Our contract crews spray small fields and terraces that a tractor can't reach, and they work from a pickup.
We need a battery-driven four-rotor spraying drone with a lift-out tank that two people can unload, fly and refill.

1. Quantity: 300 a year.
2. Payload: 10 litres (10 kg) of spray. A full tank replaces an empty one within 30 seconds, without tools.
3. Take-off mass with a full tank: no more than 30 kg.
4. Peak thrust: at least 1.8 times the take-off weight, for gusts.
5. Hover with a full tank: at least 8 minutes, with a fifth of the charge left.
6. Spray rate at least 2 litres a minute over a 4 m swath, with no dripping once it is shut off.
7. Space in flight, over the turning propellers: no more than 2.1 by 2.1 m.
8. Space on the pickup, with tank and battery aboard: no more than 1.1 m wide, 1.0 m long and 0.7 m high. Packing needs no tools, and nothing may swing loose on the road.
9. On the ground, everything but the landing gear clears stubble by at least 150 mm. With a full tank the drone stands on a 15° slope and survives a 3 g landing.
10. It must take our present battery packs: 44.4 V, 16 Ah, 224 x 163 x 90 mm, 4.3 kg, with the leads on one 163 x 90 end. They are changed in the field.
11. The pilot needs a forward view, also at dusk. The drone senses obstacles ahead and its height over the crop, and holds its position by satellite.
12. It works from 0 to 40 °C in rain, dust and its own spray mist, and is rinsed down daily.

**Design reasoning**

**What thirty kilograms ask of four rotors**

At the mass limit each rotor lifts 30 × 9.81 / 4 = 74 N. A thrust reserve of 1.8 asks for 132 N, so I set the peak at 150 N. That 150 N sizes the arms, their joints and the two plates.

Ideal hover power is inversely proportional to rotor diameter. The pack holds 44.4 × 16 = 710 Wh, of which 568 Wh may be used. I estimate 3.25 kW in the hover at 24.5 kg with 764 mm rotors, which gives 10.5 minutes. Rotors of 600 mm would need 1.27 times the power and leave 8.2 minutes, with nothing in hand for extra mass. The large rotors span 1,860 by 1,884 mm, and the rear pair, 986 mm apart, keep 222 mm between their tips.

**Layout choices**

| Choice | Taken | Rejected, and why |
|---|---|---|
| Tank | Hangs through a well in the deck; 611 mm high overall | Standing on the deck: at least 140 mm higher, so 751 mm against 700 |
| Frame | Two plates, 48.5 mm between mid-planes | One 3 mm plate: a rear root brings 105 N m; spread over 150 mm of width that is 105,000 / 225 = 467 MPa, beyond the laminate's 340 |
| Front fold | Pin leans 20°, so the arm swings back and down | Upright pin: the front pod meets the folded rear tube |
| Landing gear | Four leaning legs on shoes, tied by two skids | Upright legs under the deck: a narrower stance on slopes |

The battery lies ahead of the tank. Ten kilograms of spray about 110 mm behind the rotor centre make 10.8 N m, which changes each rotor's lift by only 10.8 / (4 × 0.56) = 4.8 N.

**From rotor to deck**

At 4,000 rpm a rotor should give 157 N for 5.6 N m, or 0.036 N m per newton. The motor gives 2.8 N m continuously and 5.7 N m at peak.

| Case | Needed | Given |
|---|---|---|
| Hover at 30 kg | 2.6 N m | 2.8 N m |
| Peak, 150 N | 5.4 N m | 5.7 N m |

Both margins are under a tenth and rest on estimates, so direct drive isn't proved: thrust and winding heat at 40 °C must be measured before release, and a shortfall calls for a larger motor. The thrust passes through the shaft's head and a circlip into the lower bearing, which bears on a shoulder of the motor base.

The blades pivot, so that they fold and straighten by their own pull. A 60 g blade with its centre near 0.18 m pulls about 0.06 × 0.18 × 262² = 740 N in the hover. Its share of the lift is 30 N, a slope of 2.3°. The blade therefore rises at 2.5° from its shoulder and hardly prises on its bolt.

The 38 x 36 carbon arm tube has a section modulus of 1,048 mm³. At the mouth of the rear fold it sees 150 × 405 = 61 N m, or 58 MPa. The 38 x 35 stub sees 98 N m at its root clamp, or 65 MPa.

**A fold that can't rattle or open**

The rear fold carries 150 × 0.465 = 70 N m. Its faces press together at the top edge, 22 mm above the pins, so hinge and latch together pull at least 3.2 kN, about 1.6 kN each. That bends a 4 mm latch pin to about 300 MPa, which soft stainless wouldn't bear, so both latch pins are hardened dowels.

The lever's hook is a 5° wedge, and tan 5° = 0.09 is below the usual dry friction of metal on metal, about 0.15, so it holds itself when dry; wet with spray and shaken, it has yet to be tested. Seven degrees of extra travel take up 0.15 mm of wear. A 5 mm detent pin through fork and knuckle is the second lock. It goes in with the arm spread or fully folded, so it also secures the arm on the road.

**Changing tank and battery**

The tank holds about 6.3 litres in its head, 3.9 in its belly and 0.4 in its funnel. Eight pads carry it, four rubber trims centre it, and two index plungers hold it down. A self-closing coupling joins as the tank drops in. Off the drone it stands on four feet that reach 5 mm below its spigot.

The battery slides out sideways with its leads. Its latched plug is also the isolator.

**Pieces and processes at 300 drones a year**

| Pieces | Material | Process and what it asks |
|---|---|---|
| Deck, 3 mm | G10 laminate | Routed; pockets 2 mm deep from one side; insulates under the power board |
| Top plate, 2 mm | Aluminium 7075-T6 | Laser cut, holes reamed |
| Root clamps and rings | Aluminium 6061-T6 | Milled |
| Fold halves, levers | Aluminium 7075-T6 | Milled |
| Fold pins; motor shafts | Stainless 420; 303 | Turned and ground; the pins hardened |
| Arm tubes, stubs, skids | Carbon fibre | Bought cut and drilled |
| Motor bases, bells | Aluminium 6061-T6 | Turned |
| Hubs, hub plates | Aluminium 6061-T6 | Milled |
| Motor pods, 1,200 of each half | Aluminium A380 | Die cast; 1.3 mm walls, 3° draft |
| Blades, 1,200 of each hand; shoes, skid caps | PA6-GF30 | Moulded; blade tongues and shoes cored |
| Legs, leg sockets | Aluminium 6063-T6 | Sawn from profile, drilled |
| Cross bar | Aluminium 6061-T4 | Square tube, bent |
| Battery tray, pump cradle, floor channel, nose bracket | Aluminium 5052-H32 | Laser cut, folded, powder coated |
| Tank | HDPE | Rotomoulded; necks and feet welded on |
| Cap, manifold | Acetal | Turned; sawn and drilled |
| Canopy | ASA | Vacuum formed; 5° draft |
| Seals | Foam | Die cut or laser cut |

Motor kits, speed controllers, pump, sensors, radio, flight controller, camera, lamps, nozzles, couplings, plugs, fuses and labels are bought.

**Wires and spray lines**

One 11 mm sheathed cable runs through each arm. It crosses the fold over edges rounded to 2 mm, and loose turns in the tube pay out as the arm folds. A foam bung closes each stub.

Current-limiting controllers guard the arms against overload, but against a short in a cable the pack's 250 A fuse alone would be too coarse, and the cable could start a fire. Each arm therefore has its own fuse, soldered to the power board. The rotor's 60 A peak should take no more than three quarters of the rating: 60 / 0.75 = 80 A. A short of 1,000 A heats the cable's 3.3 mm² cores by about 460 K a second; at twelve times its rating the fuse should open within 0.1 s, so they gain less than 50 K. Whether it breaks a short from a full pack is to be tested.

Spray passes from the tank through strainer, coupling, pump, flow meter and manifold into four 8 mm hoses. The pump is rated at 5 L/min and 3.5 bar. Each nozzle hangs below its pod on a 120 mm rod and has a drip valve. The satellite antenna stands on the same kind of rod above the deck.

**Building and servicing it**

After the small fittings, front roots and landing gear go onto the deck, then the cradle with its pump, the rear roots and the battery tray. Each arm is built complete on the bench, pushed into its root, bonded to the root ring, clamped and plugged in. The top plate then closes the frame, and flight electronics, nose and canopy follow. Propellers go on after the powered tests. For service, two screws at the front and four under the rear lugs free the canopy, and slots in the top plate let a finger reach the arm plugs.

**Against the brief**

| Need | Verdict |
|---|---|
| 300 a year | Processes chosen for it; not costed |
| 10 litres | Met: about 10.6 to the brim |
| Two-person crew | Lifting to be tried: 26.7 kg with a full tank is about 13 kg each |
| Tank change in 30 s | To be tested; two plungers and a lift, no tools |
| 30 kg | To be weighed: the budget is 14.5 + 10 = 24.5 kg, but adding up the pieces suggests about 26.7 kg |
| Thrust 1.8 times weight | 4 × 150 / 294 = 2.0 at 30 kg; to be tested on a low pack |
| 8 minutes | To be tested; about 10 at 24.5 kg and 9 at 26.7 kg |
| 2 L/min, no dripping | Rate met by rating: 4 × 0.57 = 2.3 L/min; shut-off to be tested |
| 4 m swath | To be tested |
| 2.1 x 2.1 m in flight | Met: 1.86 x 1.88 m |
| Packed size | Size met: about 0.91 x 0.83 x 0.61 m. The arms fold and are pinned without tools, but only spring friction holds the folded blades: about 0.04 N m from an 18 N spring, where a 1 g jolt brings 0.06 × 9.81 × 0.15 = 0.09 N m. Not met: before release each pod needs a holder, fitted without tools and taken off before flight, that keeps them still. The rear blades fold over their arm tube, but the front ones point away from theirs, so what a holder grips there has to be worked out; then to be tested on the road |
| 150 mm clearance | Met: 201 mm under the pump |
| 15° slope | Met by calculation: feet 244 mm out, mass centre taken at 450 mm, tips near 28° |
| 3 g landing | Two legs taking it all see about 60 MPa and their sockets about 115; the whole drone is to be tested |
| Present battery | Fits the tray (163 mm and two 4 mm pads in 171 mm) and slides out sideways. Open: its leads need the drone's plug, and the buyer must still be asked whether packs and chargers may be changed to it |
| View and sensing | Camera, two lamps, two radars and antenna fitted; range to be tested |
| Weather, chemicals, rinsing | To be tested |

These weak spots stay open:
- At 4,000 rpm the motors need at least 40 V, which is all that a nearly empty pack gives, so peak thrust fades late in the flight. The required 132 N takes about 3,670 rpm, or 37 V before losses; if a low pack can't give that, the motors need a winding with more rpm per volt.
- The hinges have little friction, so an unlatched front arm drops unless someone holds it while its pin is out. It could hit or trap a hand, so a label on each front arm tube, beside the fold, tells the crew to take the arm's weight before drawing the pin, and to hold it until the pin is back in. A label isn't enough: before release the front hinges need a brake that holds the loose arm.
- The solid blade eyes have 6 mm walls that may hide voids. First mouldings must be cut open; if they show voids, the eye must be cored.

The model still lacks the blade holders and the hinge brakes.

design.py (build123d, millimetres) builds the pieces and their assembly, and ends with product, the parts list, where each made piece names the folder of its shop programs. Its other words: bodies: what moves as one, the first standing still; joins: how the copies of a body hold; joints: a tree, each at 0 in the pose drawn; stops: copies that meet at the end of a range; cables: drawn only; order: each copy with the way it comes from, and how far; show: about six seconds of the product at work; carries: the load of its use; yearly: how many are made in a year; spec: the ratings, loads, sizes and flows of such a product; drives: what moves each axis; tools: tool points with their payload; balances: it walks, flies, swims or balances. Part 1 of 4:

FILE: design.py
"""Folding four-rotor spraying drone with a 10 litre lift-out tank. The nose points to -y."""

import functools
import math

from build123d import *


# Heights
DECK_TOP, DECK_T, TOP_PLATE_T, ROOT_H = 450, 3, 2, 46
DECK_UNDER, ARM_Z, PLATE_Z = DECK_TOP - DECK_T, DECK_TOP + ROOT_H / 2, DECK_TOP + ROOT_H
PLATE_TOP = PLATE_Z + TOP_PLATE_T
CLEAR = {3: 3.4, 4: 4.5, 5: 5.5}  # clearance holes, ISO 273 medium
PITCH = {3: 0.5, 4: 0.7, 5: 0.8, 8: 1.25}

# Arms: rotor axis, heading, and the places of fold, root clamp, stub end and plug, measured inward from the rotor
REAR = dict(x=493, y=560, heading=60, fold=469, root=650, end=775, plug=868, roll=0, swing=140)
FRONT = dict(x=548, y=-560, heading=-33, fold=392, root=457, end=560, plug=612, roll=20, swing=120)
ARMS = [(REAR, 1), (REAR, -1), (FRONT, 1), (FRONT, -1)]
TUBE_D, STUB_WALL, TUBE_WALL, TUBE_BORE, RING_SEAT_D = 38, 1.5, 1, 38.05, 38.4  # roll-wrapped carbon tube 38 x 35 and 38 x 36; the ring is bonded on
BUNG_X, BUNG_SQUEEZE, LOOM_D = -32, 0.6, 11  # foam round the arm's cable shuts each stub
LABEL_X, LABEL_L, LABEL_T = -320, 60, 0.2  # on each front arm tube, beside its fold

# Slit sleeves of the folds and roots
SLEEVE_D, EAR_OUT, EAR_H, EAR_SCREW, EAR_BLEND, SPOT_D, CORNER = 42, 28, 13, 24.5, 6.2, 7, 3.2
SLIT_W, SLIT_SAW, SLIT_FLOOR, SLIT_STOP = 1.6, 50, 17, 24
FOLD_SLEEVE, FOLD_EAR, FOLD_SCREWS, CROSS_SCREW, CROSS_FLAT = 50, 26, (6, 20), 38, 7
ROOT_SLEEVE, ROOT_EAR, ROOT_SCREWS, ROOT_SPOT = 42, 17, (4.5, 12), 6
ROOT_W, ROOT_L, RING_L, ROOT_SCREW_Y, ROOT_TAP, RING_WAIST, RING_WAIST_R = 54, 10, 8, 22.5, 12, 22, 7
ROOT_DOWEL_Y, ROOT_DOWEL_L, ROOT_DOWEL_DEPTH, DOWEL_HOLE = 14, 8, 6.5, 4.05  # dowels pass the arm's moment from the clamp to both plates

# Fold: x along the arm, y toward the hinge, z along the pin
BLOCK_L, BLOCK_H, PART_X, HEAD_BACK, CABLE_BORE, CABLE_EDGE, BASE_SEAT, HEAD_SEAT = 28, 44, 4, 17.5, 35, 2, -8, 11
BLOCK_Y, FOLD_MOUTH = SLEEVE_D / 2 + 0.2, BLOCK_L / 2 + FOLD_SLEEVE
HINGE_Y, HINGE_D, FORK_R, FORK_GAP, FORK_FLOOR, FORK_EDGE, FORK_BACK, FORK_HEEL, FORK_SILL = 30.5, 6, 6.5, 26, 9.4, 6, -9.5, -11, 20.4
KNUCKLE_R, KNUCKLE_H, KNUCKLE_FILLET, SHOULDER_L = 9.1, 23.9, 2.1, 13
BUSH_D, BUSH_L, BUSH_FLANGE = 8, 10, 12  # flanged plain bush 6 x 8 x 10
LOCK_R, LOCK_D, LOCK_HOLE, LOCK_GRIP, LOCK_PULL = 9, 5, 5.15, 45, 55  # a detent pin through fork and knuckle locks the arm, spread or folded
LATCH_Y, CATCH_X, LEVER_X, LATCH_D, LUG_R, LUG_H, LUG_GAP = -27.5, -5, 9, 4, 5, 20, 8.6
LATCH_SEAT, HOOK_WEDGE, HOOK_TAKE_UP, HOOK_FLARE, HOOK_NOSE = 3.98, 5, 1.7, 2.6, 10  # the dowels are pressed in; the hook's flank is a self-locking eccentric
HOOK_DRAW, HOOK_FLANK, HOOK_TOP = 0.03, 2.2, 3.6  # the flank draws the pins' play out, and the nose leaves room to shut further
LEVER_T, LEVER_TIP, LEVER_IN, LEVER_OUT, LEVER_SWING, LEVER_HEEL, LEVER_HOLES, LEVER_HOLE = 8, -50, -33.5, -42.5, 35, 7.4, (-45, -35), 3.8
PIN_FIT, PIN_HEAD, PIN_HEAD_H, PIN_GROOVE, PIN_GROOVE_W, PIN_END = 5.97, 10, 2, 5, 0.8, 2.7  # groove for DIN 6799 5

# Motor pod: origin on the rotor axis, level with the tube
POD_R, POD_H, POD_WALL, POD_DRAFT, POD_EDGE, POD_OPENING = 46, 24, 1.3, 3, 4, 50
NECK_END, NECK_R, NECK_RELIEF, POD_SEAT, TUBE_END = -112, 22, 0.3, 38.1, -62
PIP_X, PIP_D, PIP_H = -88, 5, 1.8  # a pip in the lower half enters the tube and sets the motor upright
NECK_FLARE = [(-84, 22, None), (-72, 22.4, None), (-60, 23.8, 2.6), (-50, 26.2, 1.9), (-41, 29.6, 1.5), (-32, 34.6, 1.5)]  # place, half width, wall beyond the tube's seat
POD_EARS, POD_EAR_R, POD_EAR_H = [(x, y) for x in (-106.5, -95) for y in (-26.5, 26.5)], 3.6, 6.5
MOTOR_BOLT_R, POD_BOSS_D, POD_BOSS_HOLE, BOSS_DRAFT = 34, 9.5, 6.2, 2
NOSE_END, NOSE_W, NOSE_H, NOSE_LIP, NOSE_SLOT = 52, 53, 16, 11.2, 3.4
LENS_R, LENS_W, LENS_H, LENS_WALL, LENS_FLANGE = 60, 47, 22, 1.5, 27
LIGHT_W, LIGHT_H, BOARD_T = 48, 28.4, 1.6
ROD_X, ROD_PAD, ROD_D, ROD_L, ROD_STUD, ROD_TAP, ROD_BOSS, KEY_HOLE = 27, 11, 10, 120, 17, 12, 12.6, 8
TONGUE, TONGUE_SLOT, ROD_NUT, ROD_END, ROD_SOCKET = (3, 1), 3.1, 3.5, 7.5, 12  # a tongue keys the rod; a lock nut sets the heading of nozzle or compass
ROD_RIB, ROD_RIB_WAYS, DRAIN, DRAIN_D = (20, 2), (-97, -25, 25, 97), (0, 30), 3
ESC, ESC_X, PHASE_X, PHASE_PLUG = (54, 36, 15), -11, -22, (8, 16, 12)

# Motor, 81 x 20 stator: z from the top of the pod, inside
MOTOR_D, BASE_D, BASE_T, BASE_WINDOW, BASE_WINDOW_R, SPIGOT_H = 88, 86, 6, 19, 27, 1.5
BASE_LIP, BASE_LIP_R, SHAFT_BORE, SHAFT_BORE_END = 1.5, 38.5, 8, 38
STATOR_D, STATOR_Z, STATOR_L, STATOR_BORE, STATOR_SHOULDER, STATOR_TEETH = 81, 11, 20, 30, 34, 36
BEARING_D, BEARING_W, SHAFT_D, BEARING_LAND, BEARING_SEAT = 24, 6, 12, 21, 23.99  # bearing 6901 in an M7 seat
TOWER_TOP = STATOR_Z + STATOR_L
RING_Z, RING_TOP, RING_BORE, RING_SEAT, MAGNETS = 7, 37, 85, 35, 42
BELL_RIM, BELL_CROWN, BELL_TOP, BELL_BOSS, BELL_NOSE, WAVE_H = 38, 38.4, 41, 30, 17, 0.8
BELL_RECESS, BELL_RECESS_H = (16, 40), 1.5
SHAFT_HEAD, SHAFT_HEAD_H, SHAFT_END, CLIP_GROOVE, CLIP_SLOT, BELL_BORE = 16, 2.5, -3.5, 11.5, 1.1, 11.97  # groove for DIN 471 12 x 1

# Propeller: z from the top of the bell
HUB_L, HUB_W, HUB_END_R, HUB_T, HUB_WING_T, HUB_PLATE_T, HUB_PLATE_EDGE = 90, 29, 11, 12, 4, 5, 3
PIVOT_R, PIVOT_D, PIVOT_L, WASHER_T, BLADE_ROOT_T, WAVE_GAP = 30, 6, 20, 0.5, 10.2, 1.9  # the bolt's shoulder passes through plate and hub
HUB_GAP = 2 * WASHER_T + BLADE_ROOT_T + WAVE_GAP
HUB_SCREWS, STOP_X, STOP_T, STOP_W = [(x, y) for x in (-8.5, 8.5) for y in (-7.5, 7.5)], 15, 3, 18
BLADE_ROOT_R, BLADE_ROOT_WALL, BLADE_TONGUE, BLADE_EDGE, BLADE_SWING = 9, 3.2, 78, 0.8, (-99, 99)
BLADE_TONGUE_W, BLADE_NECK, BLADE_SHOULDER = 22, 5, 13
BLADE_CONE = 2.5  # the blade rises from its shoulder, so that its own pull balances the lift and the eye isn't prised
BLADE = [  # radius, leading edge, trailing edge, pitch angle, thickness, camber in per cent
    (37, -10, 10, 0, 3.6, 0), (44, -15, 14, 3, 3.6, 0), (50, -21, 18.5, 7, 3.6, 0), (55, -25.7, 22, 10, 3.6, 0.5), (62, -26, 28, 13, 3.6, 1),
    (70, -26, 33.5, 15.5, 3.6, 1.5), (78, -25.8, 37, 17, 3.8, 2), (86, -25.6, 39.2, 17.5, 4.2, 3), (110, -25, 37.4, 17.5, 4.3, 5),
    (140, -24.1, 35.1, 16.5, 4.1, 6), (175, -23.1, 32.4, 14.5, 3.8, 6), (215, -22, 29.3, 12, 3.4, 6), (260, -20.7, 25.8, 10, 3, 6),
    (315, -19.2, 21.6, 8.3, 2.5, 6), (374, -17.5, 17, 7, 2, 5), (379, -13, 12.5, 7, 1.8, 4), (382, -5, 5, 7, 1.4, 2)]

# Deck and top plate: right halves, anticlockwise from the nose
CANOPY_PLAN = [(60, -374), (122, -345), (128, -319), (163, -270), (181, -43), (119, -8), (52, -49)]
DECK_X = 182
DECK_PLAN = [(60, -375), (123, -346), (129, -320), (164, -270), (DECK_X, -48), (DECK_X, 190), (150, 217), (84, 217), (23, 264)]
TANK_WELL = [(83, 7), (151, 75), (151, 118), (71, 185)]
DECK_SLOTS, DECK_SLOT = [(-51, -38), (51, -38)], (26, 3)
PLATE_PLAN = [(116, -317), (151, -264), (134, -215), (134, -128), (173, -48), (119, -18), (76, -95), (76, -164)]  # 5 or more beyond every root screw
PLATE_SLOTS, PLATE_SLOT = [(-62, -211), (62, -211)], (70, 30)  # a finger reaches the arm plugs
PLATE_WINDOWS = [(0, -250, 66, 22, 0), *((s * x, y, width, length, s * angle) for s in (1, -1)
    for x, y, width, length, angle in ((126, -76, 52, 34, 60), (105, -271, 30, 34, -33), (54, -292, 28, 22, 0)))]
GROMMETS, GROMMET_HOLE, GROMMET_WAY = [(-132, -150), (132, -150), (0, -322)], 20, 3
DECK_DRAINS, DECK_WINDOW = [(-105, -322), (105, -322)], [(90, 195), (18, 254)]
DECK_FLOOR, DECK_POCKET_R = 1, 4  # pockets in the underside lighten the deck; every screw, clip and foot sits on its full thickness
DECK_POCKETS = [(0, y, width, length, 0) for y, width, length in ((-16, 140, 30), (-59, 162, 30), (-89, 96, 22), (-123, 186, 24), (-151, 186, 24),
    (-188, 96, 30), (-222, 106, 30), (-256, 120, 30), (-290, 120, 30))]
DECK_POCKETS += [(s * x, y, width, length, s * angle) for s in (1, -1)
    for x, y, width, length, angle in ((137, 9, 30, 50, 0), (126, -76, 52, 30, 60), (92, -188, 46, 30, 0), (102, -271, 24, 30, -33), (44, -324, 38, 30, 0))]
AERIALS, AERIAL_HOLE, AERIAL_L = [(-72, -338), (72, -338)], 6.5, 105
MAST, MAST_EAR, PUCK_D, PUCK_H = (197, -19), 34, 80, 18
TANK_PADS, PAD_H = [(s * x, y) for s in (1, -1) for x, y in ((158, 64), (160, 132), (131, 169), (104, 10))], 3
TRIM_L, TRIM_GRIP, TRIM_WALL = 40, 6, 1.2  # rubber on the well's slanted sides centres the tank

# Canopy: z from the deck, heights
CANOPY_WALL, CANOPY_DRAFT, CANOPY_RIM, CANOPY_CORNER, CANOPY_EDGE = 1.4, 5, 2, 9, 5
CREST_Y, CREST_H, CREST_R, SPINE_H = -165, 85, 800, 10
SPINE_REAR, SPINE_FRONT, SPINE_BAND = (126, -18), (48, -365), 13
BEVELS = [(3, 71, 45), (2, 62, 30), (0, 56, 35)]  # side of the plan, height where it starts, lean
NOTCH_X, NOTCH_Y, NOTCH_DRAFT, SHELF_Y, SHELF_H, ARCH_W = 52, -105, 7, -150, 30, 46
PANEL_Y, BEZEL, WINDOW, PANEL_SCREW = -131, (100, 33, 2), (81, 24), 44.5
PANEL_BODY, PANEL_SEAL_T, PANEL_SEAL_GAP = (98, 31, 9), 2, 1.3
SEAL_W, SEAL_T, FORM_PLAY = 5, 3, 0.25  # the formed wall may be so much thicker
COLLAR_X, COLLAR_T, COLLAR_SQUEEZE = 6, 12, 0.8  # foam between each root and its arch
LUG_SIZE, LUG_HOLE_H, LUG_SCREW = (20, 13, 16), 11, 5.5
CANOPY_LUGS = [(5, 0.5, -1), (0, 0.5, 1)]  # side of the plan, share along it, outside (-1) or inside

# Tank: z from its shoulder, heights
TANK_Z, TANK_WALL, TANK_H, TANK_BEVEL, TANK_CORNER, TANK_EDGE = DECK_TOP + PAD_H, 2.5, 96, (7, 22), 14, 6
TANK_PLAN = [(102, -9), (131, 15), (134, 43), (170, 43), (170, 174), (146, 199), (108, 200), (23, 262)]
WELL_PLAY, BELLY_H, BELLY_TAPER, FUNNEL_H, SUMP_Y, SUMP_SHARE = 3, 110, 10, 30, 96, 0.3
OUTLET_D, OUTLET_H, OUTLET_HOLE, FILLER_Y, FILLER_D, FILLER_H, FILLER_HOLE = 30, 20, 25, 209, 48, 22, 42
FILLER, OUTLET = (FILLER_D, 3, FILLER_H, FILLER_HOLE), (OUTLET_D, 2, OUTLET_H, OUTLET_HOLE)  # threads M48 x 3 and M30 x 2
NECK_WALL, NECK_FLANGE, NECK_RIM = 2.5, 3, 4
TANK_FOOT_AT, TANK_FOOT_D, TANK_FOOT_WALL, TANK_SOLE = (40, 61), 16, 2, -193  # set down, it stands on four feet, its spigot clear of the ground
CATCH_DROP, CATCH_PIN, CATCH_TRAVEL, CATCH_THREAD, CATCH_POCKET = 17, 6, 6, 7, (22, 11, 7)  # two index plungers hold it down
HANDLE_W, HANDLE_T, HANDLE_H, HANDLE_REAR, HANDLE_FRONT, HANDLE_KNEE = 27, 22, 62, 161, 3, 25
CAP_D, CAP_H, CAP_TOP, CAP_VENT, GASKET_T = 58, 23, 3, 4, 2

# Landing gear: x outward along each leg from its tip
LEG_TIP, GEAR_Y, LEG_HEADING, LEG_LEAN = (244.5, 338.5), -33.5, 50, 16
LEG_W, LEG_T, LEG_WALL, LEG_FOOT, SOLE_H, PLUG_L, PLUG_PLAY = 50, 20, 1, -14, 14, 34, 0.15
LEG_BOLT_Y, SHOE_BOLT, SOCKET_SCREW = 11, 23, 20
FLANGE_T, FLANGE_END, FLANGE_BOLT_X, FLANGE_SCREW_X, FLANGE_Y, FLANGE_RELIEF, FLANGE_WINDOW = 6, -195, -166, -188, 14.5, -149.5, 16
SKID_X, SKID_W, SKID_H, SKID_WALL, SKID_L, SKID_BOLT = 213, 40, 20, 1, 578, 12
SHOE_WALL, SHOE_TAIL, TAIL_T, SKID_GRIP, SHOE_DRAFT = 2.8, 78, 4, 25, 0.5
SKID_Z = SOLE_H + SHOE_WALL + SKID_H / 2 + 0.2
BAR, BAR_WALL, BAR_Y, BAR_BEND_R, BAR_END = 20, 1, 206, 60, 20.5  # a square tube ties the rear leg sockets together

# Battery tray, pump cradle and what they carry
SHEET_R, TRAY_T, CRADLE_T = 2, 1.5, 1.5
BATTERY, BATTERY_Y, TRAY_DEPTH, TRAY_L, TRAY_PLAY, TRAY_FLANGE, STRAP_W = (224, 163, 90), -138, 124, 218, 4, 19, 25
TRAY_REAR, TRAY_FRONT = (BATTERY_Y + s * (BATTERY[1] / 2 + TRAY_PLAY + TRAY_T / 2) for s in (1, -1))
TRAY_SCREWS = [(-95, TRAY_REAR + 12), (95, TRAY_REAR + 12), (-78, TRAY_FRONT - 12), (78, TRAY_FRONT - 12)]
BRACE_X, BRACE_W, BRACE_FOOT, BRACE_HEAD = -BATTERY[0] / 2 - 0.5 - TRAY_T / 2, 16, 65, 13
BRACE_SCREWS = [(BRACE_X + 11, BATTERY_Y + s * BRACE_HEAD) for s in (1, -1)]
CRADLE_X, CRADLE_Z, CRADLE_LEAN, CRADLE_Y, CRADLE_BAR, CRADLE_NOSE = 156, 254, 8, (5, 160), 18, -160
BEAM_H, BEAM_TAPER, BEAM_TIP, BEAM_NOSE_X = 30, -70, 10, 172
CRADLE_SCREWS = [(s * x, y) for s in (1, -1) for x, y in ((174, 152), (174, 124), (174, 68), (174, 12), (164, -150))]
CHANNEL, CHANNEL_T, CHANNEL_SCREW = (248, 38, 12), 1, (118, SUMP_Y)
UNDER_CRADLE, PORT_DROP = CRADLE_Z - CRADLE_T / 2, 22
PUMP_AT, PUMP_FEET = (-88, SUMP_Y), [(x, y) for x in (-30, 30) for y in (0, 56)]
METER_AT, MANIFOLD_AT, HEIGHT_RADAR_AT, RADAR_Z = (-42, 28), (72, 28), (70, 130), 354
MANIFOLD, MANIFOLD_PORTS, MANIFOLD_SCREWS, G18 = (96, 25, 18), (-27, -7, 13, 33), [(-38, 8.5), (38, 8.5)], (9.73, 0.907, 8.8)  # ports G1/8
COUPLING_HOLE, COUPLING_SCREW, METER_SCREW, RADAR_SCREW = 27, 21, 10, 20

# Nose
CAMERA_W, CAMERA_H, CAMERA_BACK, CAMERA_FRONT, CAMERA_WALL, LAMP_X = 132, 40, -375.5, -406, 2.5, 45
CAMERA_Z, BRACKET_Y, BRACKET_T, BRACKET_W, BRACKET_END = DECK_UNDER + 23, -379, 2, 50, -342
CAMERA_D, LAMP_D, LENS_END, HOOD_SCREW, OPTIC_SCREW = 22, 28, -415, 21, 6
BRACKET_SCREWS = [(-15, -352), (15, -352)]

# Electrics
BOARD, POWER_BOARD_T, BOARD_AT, BOARD_POST = (132, 78), 2, (0, -200), 8
BOARD_HOLES = [(x, y) for x in (-60, 60) for y in (-17,)] + [(x, 32) for x in (-32, 32)]
PLUG_SIZE, PLUG_PINS, WIRE_HOLE = (34, 16, 8), (-14.4, 3.6), 4.5  # XT60 pairs on the lines of the arms
BATTERY_PADS, AUX_PLUGS, AUX_SIZE = [(7, -24), (-7, -24)], [(-14, 26), (14, 26)], (10.5, 5.5, 17)  # XT30 pairs for the pump and the power module
FUSES, FUSE_SIZE = [(34, 4), (-34, 4), (12, 4), (-12, 4)], (11, 10, 4)  # one for each arm
SOCKET_AT, SOCKET_BODY, SOCKET_POLES, SOCKET_SCREW_X = (138, -187), (20, 38), 16, 15  # two 8 mm contacts, beside the open end of the tray
CONTROLLER, CONTROLLER_AT, DAMPER = (72, 48, 15), (0, -208), (14, 14, 4)
MODULES = {"power": ((36, 54, 15), (108, -178)), "hub": ((42, 54, 13), (-108, -178)), "radio": ((64, 42, 15), (0, -290)), "controller": (CONTROLLER, CONTROLLER_AT)}
PORT, PORT_H = (4, 4.4, 6), 9  # a keyed socket with its plug, and its height on a module
PORTS = {  # the heading of the face, and the place along it
    "power": dict(supply=(180, 10), hub=(180, -15), controller=(180, -8)),
    "hub": dict(power=(0, 15), controller=(0, 8), pump=(0, -8), meter=(0, -14), height=(0, -20), radar=(270, 16), right=(270, 11), left=(270, 6), radio=(270, -10)),
    "radio": dict(controller=(90, 0), camera=(90, 22), hub=(180, -8), left=(180, 12), right=(0, -12)),
    "controller": dict(arm0=(0, 8), arm1=(180, -8), arm2=(0, -12), arm3=(180, 12), antenna=(0, -2), panel=(180, -18), power=(90, -22), hub=(90, 22), radio=(270, 0))}

UP = (Align.CENTER, Align.CENTER, Align.MIN)
DOWN = (Align.CENTER, Align.CENTER, Align.MAX)


def tan(degrees):
    return math.tan(math.radians(degrees))


def cos(degrees):
    return math.cos(math.radians(degrees))


def sin(degrees):
    return math.sin(math.radians(degrees))


def both_sides(half):
    return [*half, *((-x, y) for x, y in reversed(half))]


def inset(points, by):
    """The corners of an anticlockwise outline whose sides have all moved in."""
    moved = []
    for before, corner, after in zip(points[-1:] + points[:-1], points, points[1:] + points[:1]):
        a, b = (Vector(corner) - Vector(before)).normalized(), (Vector(after) - Vector(corner)).normalized()
        shift = Vector(-a.Y - b.Y, a.X + b.X) * (by / (1 + a.dot(b)))
        moved.append((corner[0] + shift.X, corner[1] + shift.Y))
    return moved


def outline(points, radius, by=0.0, z=0.0, hollow=None):
    """A rounded outline at height z, moved in by so much; hollow is the radius of its inside corners."""
    corners = inset(points, by)
    turns = [(Vector(b) - Vector(a)).cross(Vector(c) - Vector(b)).Z for a, b, c in zip(corners[-1:] + corners[:-1], corners, corners[1:] + corners[:1])]
    with BuildSketch(Plane.XY.offset(z)) as sketch:
        Polygon(*corners, align=None)
        for corner, turn in zip(corners, turns):
            fillet(nearest(sketch, corner), radius - by if turn > 0 else (hollow or radius) + by)
    return sketch.sketch


def nearest(sketch, *points):
    return [sketch.vertices().sort_by_distance((*p, 0))[0] for p in points]


def spot(place, x=0.0, y=0.0, z=0.0):
    return tuple(round(v, 3) for v in (place * Pos(x, y, z)).position)


def way(place, x=0.0, y=0.0, z=0.0):
    return tuple(round(v, 5) for v in (place * Pos(x, y, z)).position - place.position)


# Places
def arm_place(arm, side):
    """On the rotor axis, level with the tube, x outward along the arm."""
    return Pos(side * arm["x"], arm["y"], ARM_Z) * Rot(0, 0, arm["heading"] if side > 0 else 180 - arm["heading"])


def hinge_side(arm, side):
    return -side if arm is REAR else side


def fold_place(arm, side, upright=False):
    """The middle of a fold. Half of the folds lie upside down; upright turns their pins and screws head up."""
    hand = hinge_side(arm, side)
    place = arm_place(arm, side) * Pos(-arm["fold"], 0, 0) * Rot(-hand * arm["roll"] + (0 if hand > 0 else 180), 0, 0)
    return (lambda x, y, z: place * Pos(x, y, hand * z) * Rot(0 if hand > 0 else 180, 0, 0)) if upright else place


def root_place(arm, side):
    return arm_place(arm, side) * Pos(-arm["root"] - ROOT_SLEEVE, 0, 0)


def ring_place(arm, side):
    return arm_place(arm, side) * Pos(-arm["end"] + RING_L, 0, 0)


def plug_place(arm, side):
    """The middle of an arm's plug, from the middle of the power board's upper face."""
    return Pos(-BOARD_AT[0], -BOARD_AT[1], -ARM_Z) * arm_place(arm, side) * Pos(-arm["plug"], 0, 0)


def leg_place(side, end):
    """On the floor under the tip of a leg, x outward."""
    return Pos(side * LEG_TIP[0], GEAR_Y + end * LEG_TIP[1], 0) * Rot(0, 0, math.degrees(math.atan2(end * sin(LEG_HEADING), side * cos(LEG_HEADING))))


def wall_place(index, share=0.5, side=1):
    """On the deck at the foot of a canopy wall, x along it, y inward."""
    a, b = (Vector(side * x, y) for x, y in CANOPY_PLAN[index:index + 2])
    along = (b - a) * side
    return Pos(a + (b - a) * share) * Rot(0, 0, math.degrees(math.atan2(along.Y, along.X)))


def lug_place(index, share, inside, side):
    depth = LUG_SIZE[1] / 2
    return Pos(0, 0, DECK_TOP) * wall_place(index, share, side) * Pos(0, CANOPY_WALL / cos(CANOPY_DRAFT) + depth + 0.1 if inside > 0 else -depth - FORM_PLAY, 0)


LEGS = [(1, 1), (-1, -1), (-1, 1), (1, -1)]  # side and end
LEG_AXIS = Pos(LEG_FOOT, 0, SOLE_H) * Rot(0, -LEG_LEAN, 0)
LEG_L = (DECK_UNDER - FLANGE_T - SOLE_H) / cos(LEG_LEAN)
LUGS = [(index, share, inside, side) for index, share, inside in CANOPY_LUGS for side in (1, -1)]
LUG_FEET = [spot(lug_place(*lug), x)[:2] for lug in LUGS for x in (-LUG_SCREW, LUG_SCREW)]
ROOT_FEET = [spot(place(*arm), -length / 2, y)[:2] for arm in ARMS for place, length in ((root_place, ROOT_L), (ring_place, RING_L))
    for y in (-ROOT_SCREW_Y, ROOT_SCREW_Y)]
ROOT_DOWELS = [spot(root_place(*arm), -ROOT_L / 2, y)[:2] for arm in ARMS for y in (-ROOT_DOWEL_Y, ROOT_DOWEL_Y)]
LEG_FEET, LEG_BOLTS = ([spot(leg_place(*leg), x, y)[:2] for leg in LEGS for y in (-FLANGE_Y, FLANGE_Y)] for x in (FLANGE_SCREW_X, FLANGE_BOLT_X))
BAR_BOLTS, FRONT_BOLTS = ([bolt for bolt in LEG_BOLTS if (bolt[1] > 0) == rear] for rear in (True, False))
BOARD_FEET = [(BOARD_AT[0] + x, BOARD_AT[1] + y) for x, y in BOARD_HOLES]
SOCKET_FEET = [(SOCKET_AT[0] + x, SOCKET_AT[1]) for x in (-SOCKET_SCREW_X, SOCKET_SCREW_X)]
MOTOR_BOLTS = [(MOTOR_BOLT_R * cos(a), MOTOR_BOLT_R * sin(a)) for a in (45, 135, 225, 315)]
BASE_WINDOWS = [(BASE_WINDOW_R * cos(a), BASE_WINDOW_R * sin(a)) for a in (0, 90, 180, 270)]
BEAM_FEET = [foot for foot in ROOT_FEET if abs(foot[0]) > CRADLE_X]  # these root screws also hold the cradle
DECK_HOLES = {CLEAR[3]: LUG_FEET + BOARD_FEET + SOCKET_FEET + CRADLE_SCREWS + BRACE_SCREWS + DECK_DRAINS, DOWEL_HOLE: ROOT_DOWELS,
              CLEAR[4]: ROOT_FEET + LEG_FEET + LEG_BOLTS + TRAY_SCREWS + BRACKET_SCREWS, CLEAR[5]: [MAST], AERIAL_HOLE: AERIALS}
PUMP_SCREWS, COUPLING_SCREWS = [(PUMP_AT[0] + x, PUMP_AT[1] + y) for x, y in PUMP_FEET], [(s * COUPLING_SCREW, SUMP_Y) for s in (-1, 1)]
UNIT_SCREWS = [(x + s * gap, y) for (x, y), gap in ((METER_AT, METER_SCREW), (HEIGHT_RADAR_AT, RADAR_SCREW)) for s in (-1, 1)]
CRADLE_HOLES = {CLEAR[4]: PUMP_SCREWS, CLEAR[3]: [*COUPLING_SCREWS, *UNIT_SCREWS, CHANNEL_SCREW], COUPLING_HOLE: [(0, SUMP_Y)]}
MANIFOLD_FEET = [(MANIFOLD_AT[0] + x, MANIFOLD_AT[1] + y) for x, y in MANIFOLD_SCREWS]


# Arms
def tube(length, wall, holes):
    """Along x from 0. Each hole is a place, an angle from +z about x, and a diameter; the front tubes have holes for either hand."""
    with BuildPart() as part:
        with BuildSketch(Plane.YZ):
            Circle(TUBE_D / 2)
            Circle(TUBE_D / 2 - wall, mode=Mode.SUBTRACT)
        extrude(amount=length)
        for x, angle, diameter in holes:
            with Locations(Pos(x, 0, 0) * Rot(angle, 0, 0)):
                Cylinder(diameter / 2, TUBE_D, align=UP, mode=Mode.SUBTRACT)
    return part.part


def stub(arm):
    """A screw in the root clamp and one in the fold set its length and roll."""
    roots = [(arm["end"] - arm["root"] - ROOT_SLEEVE - ROOT_L / 2, roll - 90, 3.1) for roll in {arm["roll"], -arm["roll"]}]
    return tube(arm["end"] - arm["fold"] + BASE_SEAT, STUB_WALL, [(arm["end"] - arm["fold"] - CROSS_SCREW, 0, 3.1), *roots])


def arm_tube(arm):
    """A screw in the fold and the pod's pip keep it from turning."""
    pips = [(arm["fold"] - HEAD_SEAT + PIP_X, roll + 180, PIP_D + 0.1) for roll in {arm["roll"], -arm["roll"]}]
    return tube(arm["fold"] - HEAD_SEAT + TUBE_END, TUBE_WALL, [(CROSS_SCREW - HEAD_SEAT, 0, 3.1), *pips])


def make_rear_stub():
    return stub(REAR)


def make_front_stub():
    return stub(FRONT)


def make_rear_tube():
    return arm_tube(REAR)


def make_front_tube():
    return arm_tube(FRONT)


def make_stub_bung():
    with BuildPart() as part:
        with BuildSketch():
            Circle(TUBE_D / 2 - STUB_WALL + BUNG_SQUEEZE)
            Circle(LOOM_D / 2, mode=Mode.SUBTRACT)
        extrude(amount=COLLAR_T)
    return part.part


def sleeve(length, ear, screws, spot_d, slit=True, open_root=False, flats=False):
    """A round sleeve along x from 0, with clamp ears at its mouth."""
    radius = SLEEVE_D / 2
    with BuildPart() as part:
        with BuildSketch(Plane.YZ) as section:
            Circle(radius)
            Rectangle(EAR_OUT, EAR_H, align=(Align.MIN, Align.CENTER))
            fillet(nearest(section, (radius, EAR_H / 2), (radius, -EAR_H / 2)), EAR_BLEND)
            if flats:  # they seat the cross screw and give it 3 of thread
                Polygon(*both_sides([(CROSS_FLAT / 2, -BLOCK_H / 2), *((radius * cos(60), s * radius * sin(60)) for s in (-1, 1)),
                                     (CROSS_FLAT / 2, BLOCK_H / 2)]), align=None)
        extrude(amount=length)
        with BuildSketch() as relief:
            with Locations((0, BLOCK_Y)):
                Rectangle(length - ear, EAR_OUT, align=(Align.MIN, Align.MIN))
            fillet(nearest(relief, (0, radius), (length - ear, radius))[open_root:], CORNER)
        extrude(amount=radius, both=True, mode=Mode.SUBTRACT)
        for face in (Plane.XY.offset(EAR_H / 2), Plane.XY.offset(-EAR_H / 2 - radius)):
            with BuildSketch(face):
                with Locations(*[(length - back, EAR_SCREW) for back in screws]):
                    Circle(spot_d / 2)
            extrude(amount=radius, mode=Mode.SUBTRACT)
        if slit:
            with BuildSketch():
                SlotCenterPoint((length, SLIT_FLOOR + SLIT_SAW / 2), (SLIT_STOP, SLIT_FLOOR + SLIT_SAW / 2), SLIT_SAW)
            extrude(amount=SLIT_W / 2, both=True, mode=Mode.SUBTRACT)
    return part.part


def bore(start, end, diameter):
    """A bore along x with a lead-in at its start."""
    sign = math.copysign(1, end - start)
    with BuildPart() as part:
        with BuildSketch():
            Polygon((start, 0), (start, diameter / 2 + 0.4), (start + 0.4 * sign, diameter / 2), (end, diameter / 2), (end, 0), align=None)
        revolve(axis=Axis.X)
    return part.part


def root_frame(length):
    with BuildPart() as part:
        with BuildSketch(Plane.YZ):
            RectangleRounded(ROOT_W, ROOT_H, 1)
        extrude(amount=-length)
        with Locations(*[(-length / 2, y, z) for y in (-ROOT_SCREW_Y, ROOT_SCREW_Y) for z in (-ROOT_H / 2, ROOT_H / 2)]):
            Cylinder(2, 2 * ROOT_TAP, mode=Mode.SUBTRACT)
            Cylinder(3.3 / 2, 2 * ROOT_TAP + 5, mode=Mode.SUBTRACT)
    return part.part


def make_root_clamp(slit=True):
    with BuildPart() as part:
        add(root_frame(ROOT_L))
        add(sleeve(ROOT_SLEEVE, ROOT_EAR, ROOT_SCREWS, ROOT_SPOT, slit))
        add(bore(ROOT_SLEEVE, -ROOT_L, TUBE_BORE), mode=Mode.SUBTRACT)
        with Locations(*[(ROOT_SLEEVE - back, EAR_SCREW) for back in ROOT_SCREWS]):
            Cylinder(CLEAR[3] / 2, EAR_H, align=UP, mode=Mode.SUBTRACT)
            Cylinder(3 / 2, EAR_H, align=DOWN, mode=Mode.SUBTRACT)
        with Locations(*[(-ROOT_L / 2, y, z) for y in (-ROOT_DOWEL_Y, ROOT_DOWEL_Y) for z in (-ROOT_H / 2, ROOT_H / 2)]):
            Cylinder(LATCH_SEAT / 2, 2 * ROOT_DOWEL_DEPTH, mode=Mode.SUBTRACT)
        with Locations(Pos(-ROOT_L / 2, 0, 0) * Rot(-90, 0, 0)):  # the screw that enters the stub
            Cylinder(3 / 2, ROOT_W, align=UP, mode=Mode.SUBTRACT)
    return part.part


def make_root_ring():
    with BuildPart() as part:
        add(root_frame(RING_L))
        add(bore(0, -RING_L, RING_SEAT_D), mode=Mode.SUBTRACT)
        with Locations(*[Pos(-RING_L / 2, s * (RING_WAIST + RING_WAIST_R), 0) * Rot(0, 90, 0) for s in (1, -1)]):
            Cylinder(RING_WAIST_R, RING_L, mode=Mode.SUBTRACT)
    return part.part


def fold_half(sign, seat, slit):
    """Block and sleeve of the fixed (-1) or the swinging (1) half; their faces bear on each other."""
    back, mouth = HEAD_BACK if sign > 0 else -BLOCK_L / 2, sign * FOLD_MOUTH
    with BuildPart() as part:
        with Locations(((PART_X + back) / 2, 0)):
            Box(abs(back - PART_X), 2 * BLOCK_Y, BLOCK_H)
        with Locations(Pos(back, 0, 0) * Rot(0, 90 - 90 * sign, 0)):
            add(sleeve(abs(mouth - back), FOLD_EAR, FOLD_SCREWS, SPOT_D, slit, open_root=sign < 0, flats=True))
        add(bore(mouth, seat, TUBE_BORE), mode=Mode.SUBTRACT)
        with Locations(Pos(PART_X, 0, 0) * Rot(0, 90 * sign, 0)):
            Cylinder(CABLE_BORE / 2, FOLD_MOUTH, align=UP, mode=Mode.SUBTRACT)
        fillet(part.edges().filter_by(GeomType.CIRCLE).sort_by_distance((PART_X, 0, 0))[0], CABLE_EDGE)  # the cable slides over it
        with Locations(*[(mouth - sign * back_by, EAR_SCREW) for back_by in FOLD_SCREWS]):
            Cylinder(CLEAR[3] / 2, BLOCK_H, mode=Mode.SUBTRACT)
        with Locations((sign * CROSS_SCREW, 0)):
            Cylinder(3 / 2, BLOCK_H, mode=Mode.SUBTRACT)
    return part.part


def make_fold_base(slit=True):
    with BuildPart() as part:
        add(fold_half(-1, BASE_SEAT, slit))
        with BuildSketch() as fork:  # the hinge fork; the back of its slot stops the folded arm
            Polygon((PART_X, BLOCK_Y - 1), (PART_X, HINGE_Y + FORK_EDGE), (FORK_BACK, HINGE_Y + FORK_EDGE), (FORK_HEEL, BLOCK_Y), (-BLOCK_L / 2, BLOCK_Y),
                (-BLOCK_L / 2, BLOCK_Y - 1), align=None)
            with Locations((PART_X, HINGE_Y)):
                Circle(FORK_R)
            fillet(nearest(fork, (FORK_HEEL, BLOCK_Y), (PART_X, HINGE_Y - FORK_R), (PART_X - 2.5, HINGE_Y + FORK_EDGE), (FORK_BACK, HINGE_Y + FORK_EDGE)), CORNER)
        extrude(amount=BLOCK_H / 2, both=True)
        with BuildSketch(Plane.YZ.offset(PART_X - FORK_FLOOR)):
            with Locations((FORK_SILL, 0)):
                RectangleRounded(BLOCK_H, FORK_GAP, CORNER, align=(Align.MIN, Align.CENTER))
        extrude(amount=BLOCK_L, mode=Mode.SUBTRACT)
        with BuildSketch() as lug:  # the lugs of the catch pin
            with Locations((CATCH_X, -BLOCK_Y)):
                Rectangle(2 * (LUG_R + CORNER) + 1, 1, align=(Align.CENTER, Align.MIN))
                Rectangle(2 * LUG_R, -BLOCK_Y - LATCH_Y, align=(Align.CENTER, Align.MAX))
            with Locations((CATCH_X, LATCH_Y)):
                Circle(LUG_R)
            fillet(nearest(lug, (CATCH_X - LUG_R, -BLOCK_Y), (CATCH_X + LUG_R, -BLOCK_Y)), CORNER)
        extrude(amount=LUG_H / 2, both=True)
        if slit:
            with Locations((0, -BLOCK_Y)):
                Box(2 * BLOCK_L, BLOCK_L, LUG_GAP, align=(Align.CENTER, Align.MAX, Align.CENTER), mode=Mode.SUBTRACT)
        with Locations((PART_X, HINGE_Y)):
            Cylinder(BUSH_D / 2, BLOCK_H, mode=Mode.SUBTRACT)
        with Locations((CATCH_X, LATCH_Y)):
            Cylinder(LATCH_SEAT / 2, LUG_H, mode=Mode.SUBTRACT)
        with Locations((PART_X - LOCK_R, HINGE_Y)):
            Cylinder(LOCK_HOLE / 2, BLOCK_H, mode=Mode.SUBTRACT)
    return part.part


def fold_head(swing, slit):
    """The shoulder beside the knuckle meets the fork after this swing; the knuckle has a notch for the lock pin at each end of it."""
    shoulder = 180 - math.degrees(math.atan2(FORK_EDGE, FORK_FLOOR)) - swing
    on_shoulder = lambda reach: (PART_X + reach * cos(shoulder), HINGE_Y + reach * sin(shoulder))
    with BuildPart() as part:
        add(fold_half(1, HEAD_SEAT, slit))
        with BuildSketch() as knuckle:
            Polygon((PART_X, BLOCK_Y - 1), (HEAD_BACK, BLOCK_Y - 1), (HEAD_BACK, HINGE_Y), on_shoulder(SHOULDER_L), (PART_X, HINGE_Y), align=None)
            with Locations((PART_X, HINGE_Y)):
                Circle(KNUCKLE_R)
                with Locations(*[(LOCK_R * cos(a), LOCK_R * sin(a)) for a in (180, 180 - swing)]):
                    Circle(LOCK_HOLE / 2, mode=Mode.SUBTRACT)
            fillet(nearest(knuckle, on_shoulder(KNUCKLE_R)), KNUCKLE_FILLET)
        extrude(amount=KNUCKLE_H / 2, both=True)
        with BuildSketch() as lug:  # the lugs of the lever
            with Locations((LEVER_X - LUG_R, -BLOCK_Y)):
                Rectangle(HEAD_BACK - LEVER_X + LUG_R, 1, align=(Align.MIN, Align.MIN))
                Rectangle(2 * LUG_R, -BLOCK_Y - LATCH_Y, align=(Align.MIN, Align.MAX))
            with Locations((LEVER_X, LATCH_Y)):
                Circle(LUG_R)
            fillet(nearest(lug, (LEVER_X + LUG_R, -BLOCK_Y)), CORNER)
        extrude(amount=LUG_H / 2, both=True)
        if slit:
            with Locations((0, -BLOCK_Y)):
                Box(2 * BLOCK_L, BLOCK_L, LUG_GAP, align=(Align.CENTER, Align.MAX, Align.CENTER), mode=Mode.SUBTRACT)
        with Locations((PART_X, HINGE_Y)):
            Cylinder(HINGE_D / 2, BLOCK_H, mode=Mode.SUBTRACT)
        with Locations((LEVER_X, LATCH_Y)):
            Cylinder(LATCH_SEAT / 2, LUG_H, mode=Mode.SUBTRACT)
    return part.part


def make_rear_fold_head(slit=True):
    return fold_head(REAR["swing"], slit)


def make_front_fold_head(slit=True):
    return fold_head(FRONT["swing"], slit)


def make_fold_lever():
    """About its pivot. The hook's flared mouth draws the arm home and its flank wedges the faces together; the heel stops the lever when open."""
    catch, tip, inner, outer = CATCH_X - LEVER_X, LEVER_TIP - LEVER_X, LEVER_IN - LATCH_Y, LEVER_OUT - LATCH_Y
    room, pin, nose = -BLOCK_Y - LATCH_Y, LATCH_D / 2, catch - HOOK_NOSE
    heel = math.degrees(math.asin(room / LEVER_HEEL)) - LEVER_SWING
    throw, radius = -catch * tan(HOOK_WEDGE), -catch / cos(HOOK_WEDGE) + pin - HOOK_DRAW
    flank = lambda y: (-math.sqrt(radius ** 2 - (y - throw) ** 2), y)
    floor = -pin - HOOK_TAKE_UP
    with BuildPart() as part:
        with BuildSketch() as sketch:
            with BuildLine():
                Polyline(flank(HOOK_FLANK), (catch - pin - HOOK_FLARE, HOOK_TOP), (nose, HOOK_TOP), (nose, inner), (tip, inner), (tip, outer), (-1, outer),
                    (LEVER_HEEL * cos(heel), LEVER_HEEL * sin(heel)), (0, LUG_R), (catch + 6, LUG_R), (catch + pin + 0.5, 0), (catch + pin + 0.5, floor), flank(floor))
                RadiusArc(flank(floor), flank(HOOK_FLANK), radius)
            make_face()
            Circle(LUG_R)
            fillet(nearest(sketch, (tip, outer), (tip, inner), (-1, outer), (nose, inner), (nose, HOOK_TOP)), CORNER)
            fillet(nearest(sketch, (catch + pin + 0.5, floor), flank(floor), flank(HOOK_FLANK), (catch + pin + 0.5, 0)), pin - 0.2)
            Circle((LATCH_D + 0.05) / 2, mode=Mode.SUBTRACT)
            with Locations(*[(x - LEVER_X, (inner + outer) / 2) for x in LEVER_HOLES]):
                Circle(LEVER_HOLE / 2, mode=Mode.SUBTRACT)
        extrude(amount=LEVER_T)
    return part.part


def turned(*profile):
    """A solid of revolution about z from (radius, z) corners."""
    with BuildPart() as part:
        with BuildSketch(Plane.XZ):
            Polygon(*profile, align=None)
        revolve(axis=Axis.Z)
    return part.part


def make_fold_pin():
    """The head's underside is z = 0."""
    radius, groove, end = PIN_FIT / 2, -BLOCK_H - 0.1, -BLOCK_H - PIN_END
    return turned((0, PIN_HEAD_H), (PIN_HEAD / 2 - 0.4, PIN_HEAD_H), (PIN_HEAD / 2, PIN_HEAD_H - 0.4), (PIN_HEAD / 2, 0), (radius, 0), (radius, groove),
        (PIN_GROOVE / 2, groove),
                  (PIN_GROOVE / 2, groove - PIN_GROOVE_W), (radius, groove - PIN_GROOVE_W), (radius, end + 0.4), (radius - 0.4, end), (0, end))


# Motor pods: both halves are drawn as the upper one, from the parting at z = 0
def pod_body(wall=0.0):
    """Drum, flared neck and nose; with a wall, the room inside them."""
    neck = NECK_R - POD_SEAT / 2 if wall else 0
    with BuildPart() as part:
        Cone(POD_R - wall, POD_R - wall - (POD_H - wall) * tan(POD_DRAFT), POD_H - wall, align=UP)
        fillet(part.edges().sort_by(Axis.Z)[-1], POD_EDGE - wall)
        for x, half, thick in NECK_FLARE:
            thick = (thick or neck) if wall else 0
            with BuildSketch(Plane.YZ.offset(x)):
                with BuildLine():
                    Polyline((thick - half, 0), (half - thick, 0))
                    EllipticalCenterArc((0, 0), half - thick, NECK_R - thick - 0.01 * (half > NECK_R), start_angle=0, arc_size=180)
                make_face()
        loft()
        with BuildSketch(Plane.YZ.offset(NECK_FLARE[0][0])):
            Circle(NECK_R - neck)
            Rectangle(2 * POD_R, POD_R, align=(Align.CENTER, Align.MIN), mode=Mode.INTERSECT)
        extrude(amount=NECK_END - NECK_FLARE[0][0])
        with BuildSketch():
            with Locations((NOSE_END - wall, 0)):
                Rectangle(NOSE_END / 2, NOSE_W - 2 * wall, align=(Align.MAX, Align.CENTER))
        extrude(amount=NOSE_H - wall, taper=POD_DRAFT)
    return part.part


@functools.cache
def pod_outside():
    with BuildPart() as part:
        add(pod_body())
        with BuildSketch():
            with Locations(*POD_EARS):
                Circle(POD_EAR_R)
            with Locations(*[(x, math.copysign(NECK_R, y)) for x, y in POD_EARS]):
                Rectangle(2 * POD_EAR_R, 2 * (abs(POD_EARS[0][1]) - NECK_R))
        extrude(amount=POD_EAR_H, taper=POD_DRAFT)
    return part.part


@functools.cache
def pod_room(top):
    """All that the die's core forms: the room, the tube's seat, the window of the lens and the bolt holes."""
    roof, lip = POD_H - POD_WALL, NOSE_END - POD_WALL - 1
    with BuildPart() as part:
        add(pod_body(POD_WALL))
        with Locations((TUBE_END + 0.3, 0, TUBE_D / 2 - 2)):  # the stop for the tube, with room for the cut length's tolerance
            Box(POD_WALL, TUBE_D, POD_H, align=(Align.MIN, Align.CENTER, Align.MIN), mode=Mode.SUBTRACT)
        with Locations(*MOTOR_BOLTS):  # pillars for the motor bolts
            Cone(POD_BOSS_D / 2, POD_BOSS_D / 2 + roof * tan(BOSS_DRAFT), roof, align=UP, mode=Mode.SUBTRACT)
            Cone(POD_BOSS_HOLE / 2, CLEAR[4] / 2, POD_H, align=UP)
        with Locations((lip, 0, NOSE_LIP)):  # the lip in front of the lens flange, and the rib behind the light board
            Box(POD_WALL, NOSE_W, NOSE_H, align=(Align.MIN, Align.CENTER, Align.MIN), mode=Mode.SUBTRACT)
        with BuildSketch(Plane.XY.offset(NOSE_LIP)):
            with Locations((lip - NOSE_SLOT, 0)):
                Rectangle(1.5, LENS_W - 8, align=(Align.MAX, Align.CENTER))
        extrude(amount=POD_H - NOSE_LIP, taper=-1, mode=Mode.SUBTRACT)
        with BuildSketch(Plane.YZ.offset(lip - NOSE_SLOT)):
            Trapezoid(NOSE_W - 2 * POD_WALL - 0.2, NOSE_LIP, 90 - POD_DRAFT, align=(Align.CENTER, Align.MIN))
        extrude(amount=NOSE_END - lip + NOSE_SLOT)
        with Locations((NECK_END, 0)):  # the halves stand apart here, so that the screws squeeze the tube
            Box(NECK_FLARE[2][0] - NECK_END, 2 * POD_R, NECK_RELIEF, align=(Align.MIN, Align.CENTER, Align.MIN))
        if top:
            with Locations((0, 0, roof)):
                Cylinder(POD_OPENING / 2, POD_WALL, align=UP)
            with Locations((ROD_X, 0, roof)):  # with the motor off, a key reaches the drop rod's screw
                Cylinder(KEY_HOLE / 2, POD_WALL, align=UP)
        else:
            with Locations((PIP_X, 0, POD_SEAT / 2 - PIP_H)):
                Cone(PIP_D / 2 - PIP_H * tan(BOSS_DRAFT), PIP_D / 2, PIP_H, align=UP, mode=Mode.SUBTRACT)
            boss, high = Pos(ROD_X, 0, POD_H - ROD_PAD), ROD_PAD - POD_WALL
            for angle in ROD_RIB_WAYS:  # the drop rod's boss is ribbed to two pillars and to the wall
                with BuildSketch(Plane(boss * Rot(0, 0, angle))):
                    Rectangle(*ROD_RIB, align=(Align.MIN, Align.CENTER))
                extrude(amount=high, taper=-BOSS_DRAFT, mode=Mode.SUBTRACT)
            with Locations(boss):
                Cone(ROD_BOSS / 2, ROD_BOSS / 2 + high * tan(BOSS_DRAFT), high, align=UP, mode=Mode.SUBTRACT)
                Cone(CLEAR[5] / 2 + ROD_PAD * tan(BOSS_DRAFT), CLEAR[5] / 2, ROD_PAD, align=UP)
    return part.part


def tongue_slot():
    """In the lower half's outer face, for the drop rod."""
    with BuildPart() as part:
        with Locations((ROD_X, 0, POD_H)):
            Box(ROD_D + 0.4, TONGUE_SLOT, TONGUE[1] + 0.3, align=DOWN)
    return part.part


def make_pod_top():
    with BuildPart() as part:
        add(pod_outside())
        add(pod_room(True), mode=Mode.SUBTRACT)
        with Locations(*POD_EARS):
            Cylinder(CLEAR[3] / 2, POD_H, align=UP, mode=Mode.SUBTRACT)
    return part.part


def make_pod_bottom():
    with BuildPart() as part:
        add(pod_outside())
        add(pod_room(False), mode=Mode.SUBTRACT)
        add(tongue_slot(), mode=Mode.SUBTRACT)
        with Locations(*POD_EARS):
            Cylinder(3 / 2, POD_H, align=UP, mode=Mode.SUBTRACT)
        with Locations(DRAIN):
            Cylinder(DRAIN_D / 2, POD_H, align=UP, mode=Mode.SUBTRACT)
    return part.part


LENS_X = NOSE_END - POD_WALL - 1.1 - LENS_WALL  # the back of its flange


def lens_body(wall=0.0):
    """Along z from the back of the flange; its face is an arc about the rotor."""
    with BuildPart() as part:
        with BuildSketch():
            RectangleRounded(LENS_H - 2 * wall, LENS_W - 2 * wall, 3.5 - wall)
        extrude(amount=LENS_R - LENS_X + 1, taper=1)
        with Locations((0, 0, -LENS_X)):
            Cylinder(LENS_R - wall, 2 * LENS_H, rotation=(0, 90, 0), mode=Mode.INTERSECT)
    return part.part


def make_light_lens():
    with BuildPart() as part:
        with BuildSketch():
            RectangleRounded(LENS_FLANGE, LENS_W + 0.8, 1)
        extrude(amount=LENS_WALL)
        add(lens_body())
        add(lens_body(LENS_WALL), mode=Mode.SUBTRACT)
    return part.part


def make_light_board():
    with BuildPart() as part:
        Box(LIGHT_H, LIGHT_W, BOARD_T, align=UP)
    return part.part

def make_rod():
    """Carries a nozzle under a pod, or the antenna over the deck: a tongue and M5 in its foot, an M8 stud at its tip."""
    radius, tip, (width, foot) = ROD_D / 2, ROD_L + ROD_STUD, TONGUE
    with BuildPart() as part:
        add(turned((2.5, -foot), (radius - 0.4, -foot), (radius, 0.4 - foot), (radius, ROD_L), (3.1, ROD_L), (3.1, ROD_L + 2.5), (4, ROD_L + 2.5), (4, tip - 0.8),
            (3.2, tip), (0, tip), (0, ROD_TAP + 4), (2.1, ROD_TAP + 3), (2.1, ROD_TAP), (2.5, ROD_TAP)))
        with Locations(*[(0, s * (width + ROD_D) / 2) for s in (1, -1)]):
            Box(ROD_D, ROD_D, foot, align=DOWN, mode=Mode.SUBTRACT)
    return part.part


# Motors
def make_motor_base():
    seat, land, tower, rim, spigot = BEARING_SEAT / 2, BEARING_LAND / 2, STATOR_BORE / 2 - 0.02, BASE_D / 2, POD_OPENING / 2 - 0.15
    with BuildPart() as part:
        add(turned((seat + 0.3, -SPIGOT_H), (spigot - 0.4, -SPIGOT_H), (spigot, 0.4 - SPIGOT_H), (spigot, 0), (rim, 0), (rim, BASE_LIP), (BASE_LIP_R, BASE_LIP),
            (BASE_LIP_R, BASE_T), (STATOR_SHOULDER / 2, BASE_T), (STATOR_SHOULDER / 2, STATOR_Z),
                   (tower, STATOR_Z), (tower, TOWER_TOP - 0.4), (tower - 0.4, TOWER_TOP), (seat + 0.3, TOWER_TOP), (seat, TOWER_TOP - 0.3),
                   (seat, TOWER_TOP - BEARING_W), (land, TOWER_TOP - BEARING_W),
                   (land, BEARING_W), (seat, BEARING_W), (seat, 0.3 - SPIGOT_H)))
        with Locations(*BASE_WINDOWS):
            Cylinder(BASE_WINDOW / 2, 2 * BASE_T, mode=Mode.SUBTRACT)
        with Locations(*MOTOR_BOLTS):
            Cylinder(2, 2 * BASE_T, mode=Mode.SUBTRACT)
    return part.part


def make_motor_bell():
    hole, nose, spigot, under = BELL_BORE / 2, BELL_NOSE / 2, RING_BORE / 2 - 0.02, TOWER_TOP + WAVE_H
    with BuildPart() as part:
        add(turned((hole, under), (nose, under), (nose, RING_SEAT), (spigot - 0.4, RING_SEAT), (spigot, RING_SEAT + 0.4), (spigot, RING_TOP),
            (MOTOR_D / 2, RING_TOP), (MOTOR_D / 2, BELL_RIM - 0.4),
                   (MOTOR_D / 2 - 1, BELL_RIM), (BELL_BOSS / 2, BELL_CROWN), (BELL_BOSS / 2, BELL_TOP), (hole + 0.3, BELL_TOP), (hole, BELL_TOP - 0.3)))
        with Locations((0, 0, RING_SEAT)):
            add(ring(2 * BELL_RECESS[0], 2 * BELL_RECESS[1], BELL_RECESS_H), mode=Mode.SUBTRACT)
        with Locations(*HUB_SCREWS):
            Cylinder(3 / 2, BELL_TOP, align=UP, mode=Mode.SUBTRACT)
    return part.part


def make_motor_shaft():
    radius, head, top = SHAFT_D / 2, SHAFT_HEAD / 2 - 0.02, BELL_TOP + SHAFT_HEAD_H
    return turned((SHAFT_BORE / 2, SHAFT_END), (radius - 0.5, SHAFT_END), (radius, SHAFT_END + 0.5), (radius, -CLIP_SLOT), (CLIP_GROOVE / 2, -CLIP_SLOT),
        (CLIP_GROOVE / 2, 0), (radius, 0), (radius, BELL_TOP),
                  (head, BELL_TOP), (head, top - 0.5), (head - 0.5, top), (0, top), (0, SHAFT_BORE_END + SHAFT_BORE / 2 * tan(20)), (SHAFT_BORE / 2, SHAFT_BORE_END))


def make_stator():
    with BuildPart() as part:
        with BuildSketch(Plane.XY.offset(STATOR_Z)):
            Circle(30)
            Circle(26.5, mode=Mode.SUBTRACT)
            with PolarLocations(21.5, 4, 45):
                Rectangle(12, 3)
            Circle(STATOR_SHOULDER / 2)
            Circle(STATOR_BORE / 2, mode=Mode.SUBTRACT)
            with PolarLocations(STATOR_D / 2 - 1.1, STATOR_TEETH):
                Rectangle(2, 5.6)
        extrude(amount=STATOR_L)
        with Locations((0, 0, STATOR_Z + STATOR_L / 2)):
            with PolarLocations(34.1, STATOR_TEETH):
                Box(9, 4.6, STATOR_L + 5)  # a coil
    return part.part


def make_magnet_ring():
    with BuildPart() as part:
        add(turned((RING_BORE / 2, RING_Z), (MOTOR_D / 2, RING_Z), (MOTOR_D / 2, RING_TOP), (RING_BORE / 2, RING_TOP)))
        with Locations((0, 0, STATOR_Z + STATOR_L / 2)):
            with PolarLocations(STATOR_D / 2 + 1.5, MAGNETS):
                Box(2.2, 4.8, STATOR_L)
    return part.part


# Propellers
def hub_outline(by=0.0):
    """Two long arcs that run into round ends."""
    end, half = HUB_END_R - by, HUB_W / 2 - by
    centre = HUB_L / 2 - HUB_END_R
    sweep = 2 * math.degrees(math.atan2(half - end, centre))
    x, y = centre + end * sin(sweep), end * cos(sweep)
    with BuildSketch() as sketch:
        with BuildLine():
            for s in (1, -1):
                ThreePointArc((-s * x, s * y), (0, s * half), (s * x, s * y))
                ThreePointArc((s * x, s * y), (s * (centre + end), 0), (s * x, -s * y))
        make_face()
    return sketch.sketch


def make_hub():
    with BuildPart() as part:
        Cylinder(BELL_BOSS / 2, HUB_T, align=UP)
        with Locations((0, 0, HUB_T)):  # the nuts of the blade bolts lie under the wings
            Box(HUB_L, HUB_W, HUB_WING_T, align=DOWN)
        extrude(hub_outline(1), amount=HUB_T, dir=(0, 0, 1), mode=Mode.INTERSECT)
        with BuildSketch(Plane.XY.offset(HUB_T)):  # two walls carry the hub plate and stop the folded blades
            with Locations((-STOP_X, 0), (STOP_X, 0)):
                SlotOverall(STOP_W, STOP_T, rotation=90)
        extrude(amount=HUB_GAP)
        Cylinder((SHAFT_HEAD + 0.02) / 2, HUB_T, align=UP, mode=Mode.SUBTRACT)
        with Locations(*HUB_SCREWS):
            Cylinder(CLEAR[3] / 2, HUB_T, align=UP, mode=Mode.SUBTRACT)
        with Locations((-PIVOT_R, 0), (PIVOT_R, 0)):
            Cylinder((PIVOT_D + 0.05) / 2, HUB_T, align=UP, mode=Mode.SUBTRACT)
    return part.part


def make_hub_plate():
    with BuildPart() as part:
        extrude(hub_outline(), amount=HUB_PLATE_T, dir=(0, 0, 1))
        fillet(part.faces().sort_by(Axis.Z)[-1].edges(), HUB_PLATE_EDGE)
        with Locations((-PIVOT_R, 0, HUB_PLATE_T), (PIVOT_R, 0, HUB_PLATE_T)):
            CounterBoreHole((PIVOT_D + 0.05) / 2, 5.5, HUB_PLATE_T - PIVOT_L + HUB_GAP + HUB_WING_T)
    return part.part


def blade_rise(radius):
    return max(radius - PIVOT_R - BLADE_SHOULDER, 0) * tan(BLADE_CONE)


def mean_line(row, share):
    """(y, z) at a share of the chord, from the leading edge."""
    radius, lead, trail, angle, _, camber = row
    y = lead + share * (trail - lead)
    return y, blade_rise(radius) - y * tan(angle) + camber / 100 * (trail - lead) * 4 * share * (1 - share)


def aerofoil(row, hand):
    """A cambered section of the blade across x, with a blunt trailing edge."""
    radius, thick, shares = row[0], row[4], (1, 0.8, 0.6, 0.42, 0.27, 0.15, 0.07, 0.02)
    depth = lambda s: (thick - BLADE_EDGE) * 2.6 * math.sqrt(s) * (1 - s) + BLADE_EDGE * s ** 0.25
    point = lambda s, side: (hand * mean_line(row, s)[0], mean_line(row, s)[1] + side * depth(s) / 2)
    points = [*(point(s, 1) for s in shares), point(0, 0), *(point(s, -1) for s in reversed(shares))]
    with BuildSketch(Plane.YZ.offset(radius - PIVOT_R)) as sketch:
        with BuildLine():
            add(Edge.make_spline([Vector(p) for p in points], parameters=list(range(len(points)))))
            Line(points[-1], points[0])
        make_face()
    return sketch.sketch


def blade_pocket():
    """Cores out the tongue from below, and leaves the eye solid."""
    neck, inside, floor = (size - BLADE_ROOT_WALL for size in (BLADE_ROOT_R, BLADE_TONGUE_W / 2, BLADE_ROOT_T / 2))
    with BuildPart() as part:
        with BuildSketch(Plane.XY.offset(floor)) as sketch:
            Polygon((BLADE_NECK, -neck), (BLADE_SHOULDER, -inside), (39, -0.9), (39, 0.9), (BLADE_SHOULDER, inside), (BLADE_NECK, neck), align=None)
            fillet(sketch.vertices().group_by(Axis.X)[1], 15)
            fillet(sketch.vertices().group_by(Axis.X)[0], 1.5)
        extrude(amount=-BLADE_ROOT_T, taper=-1)
    return part.part
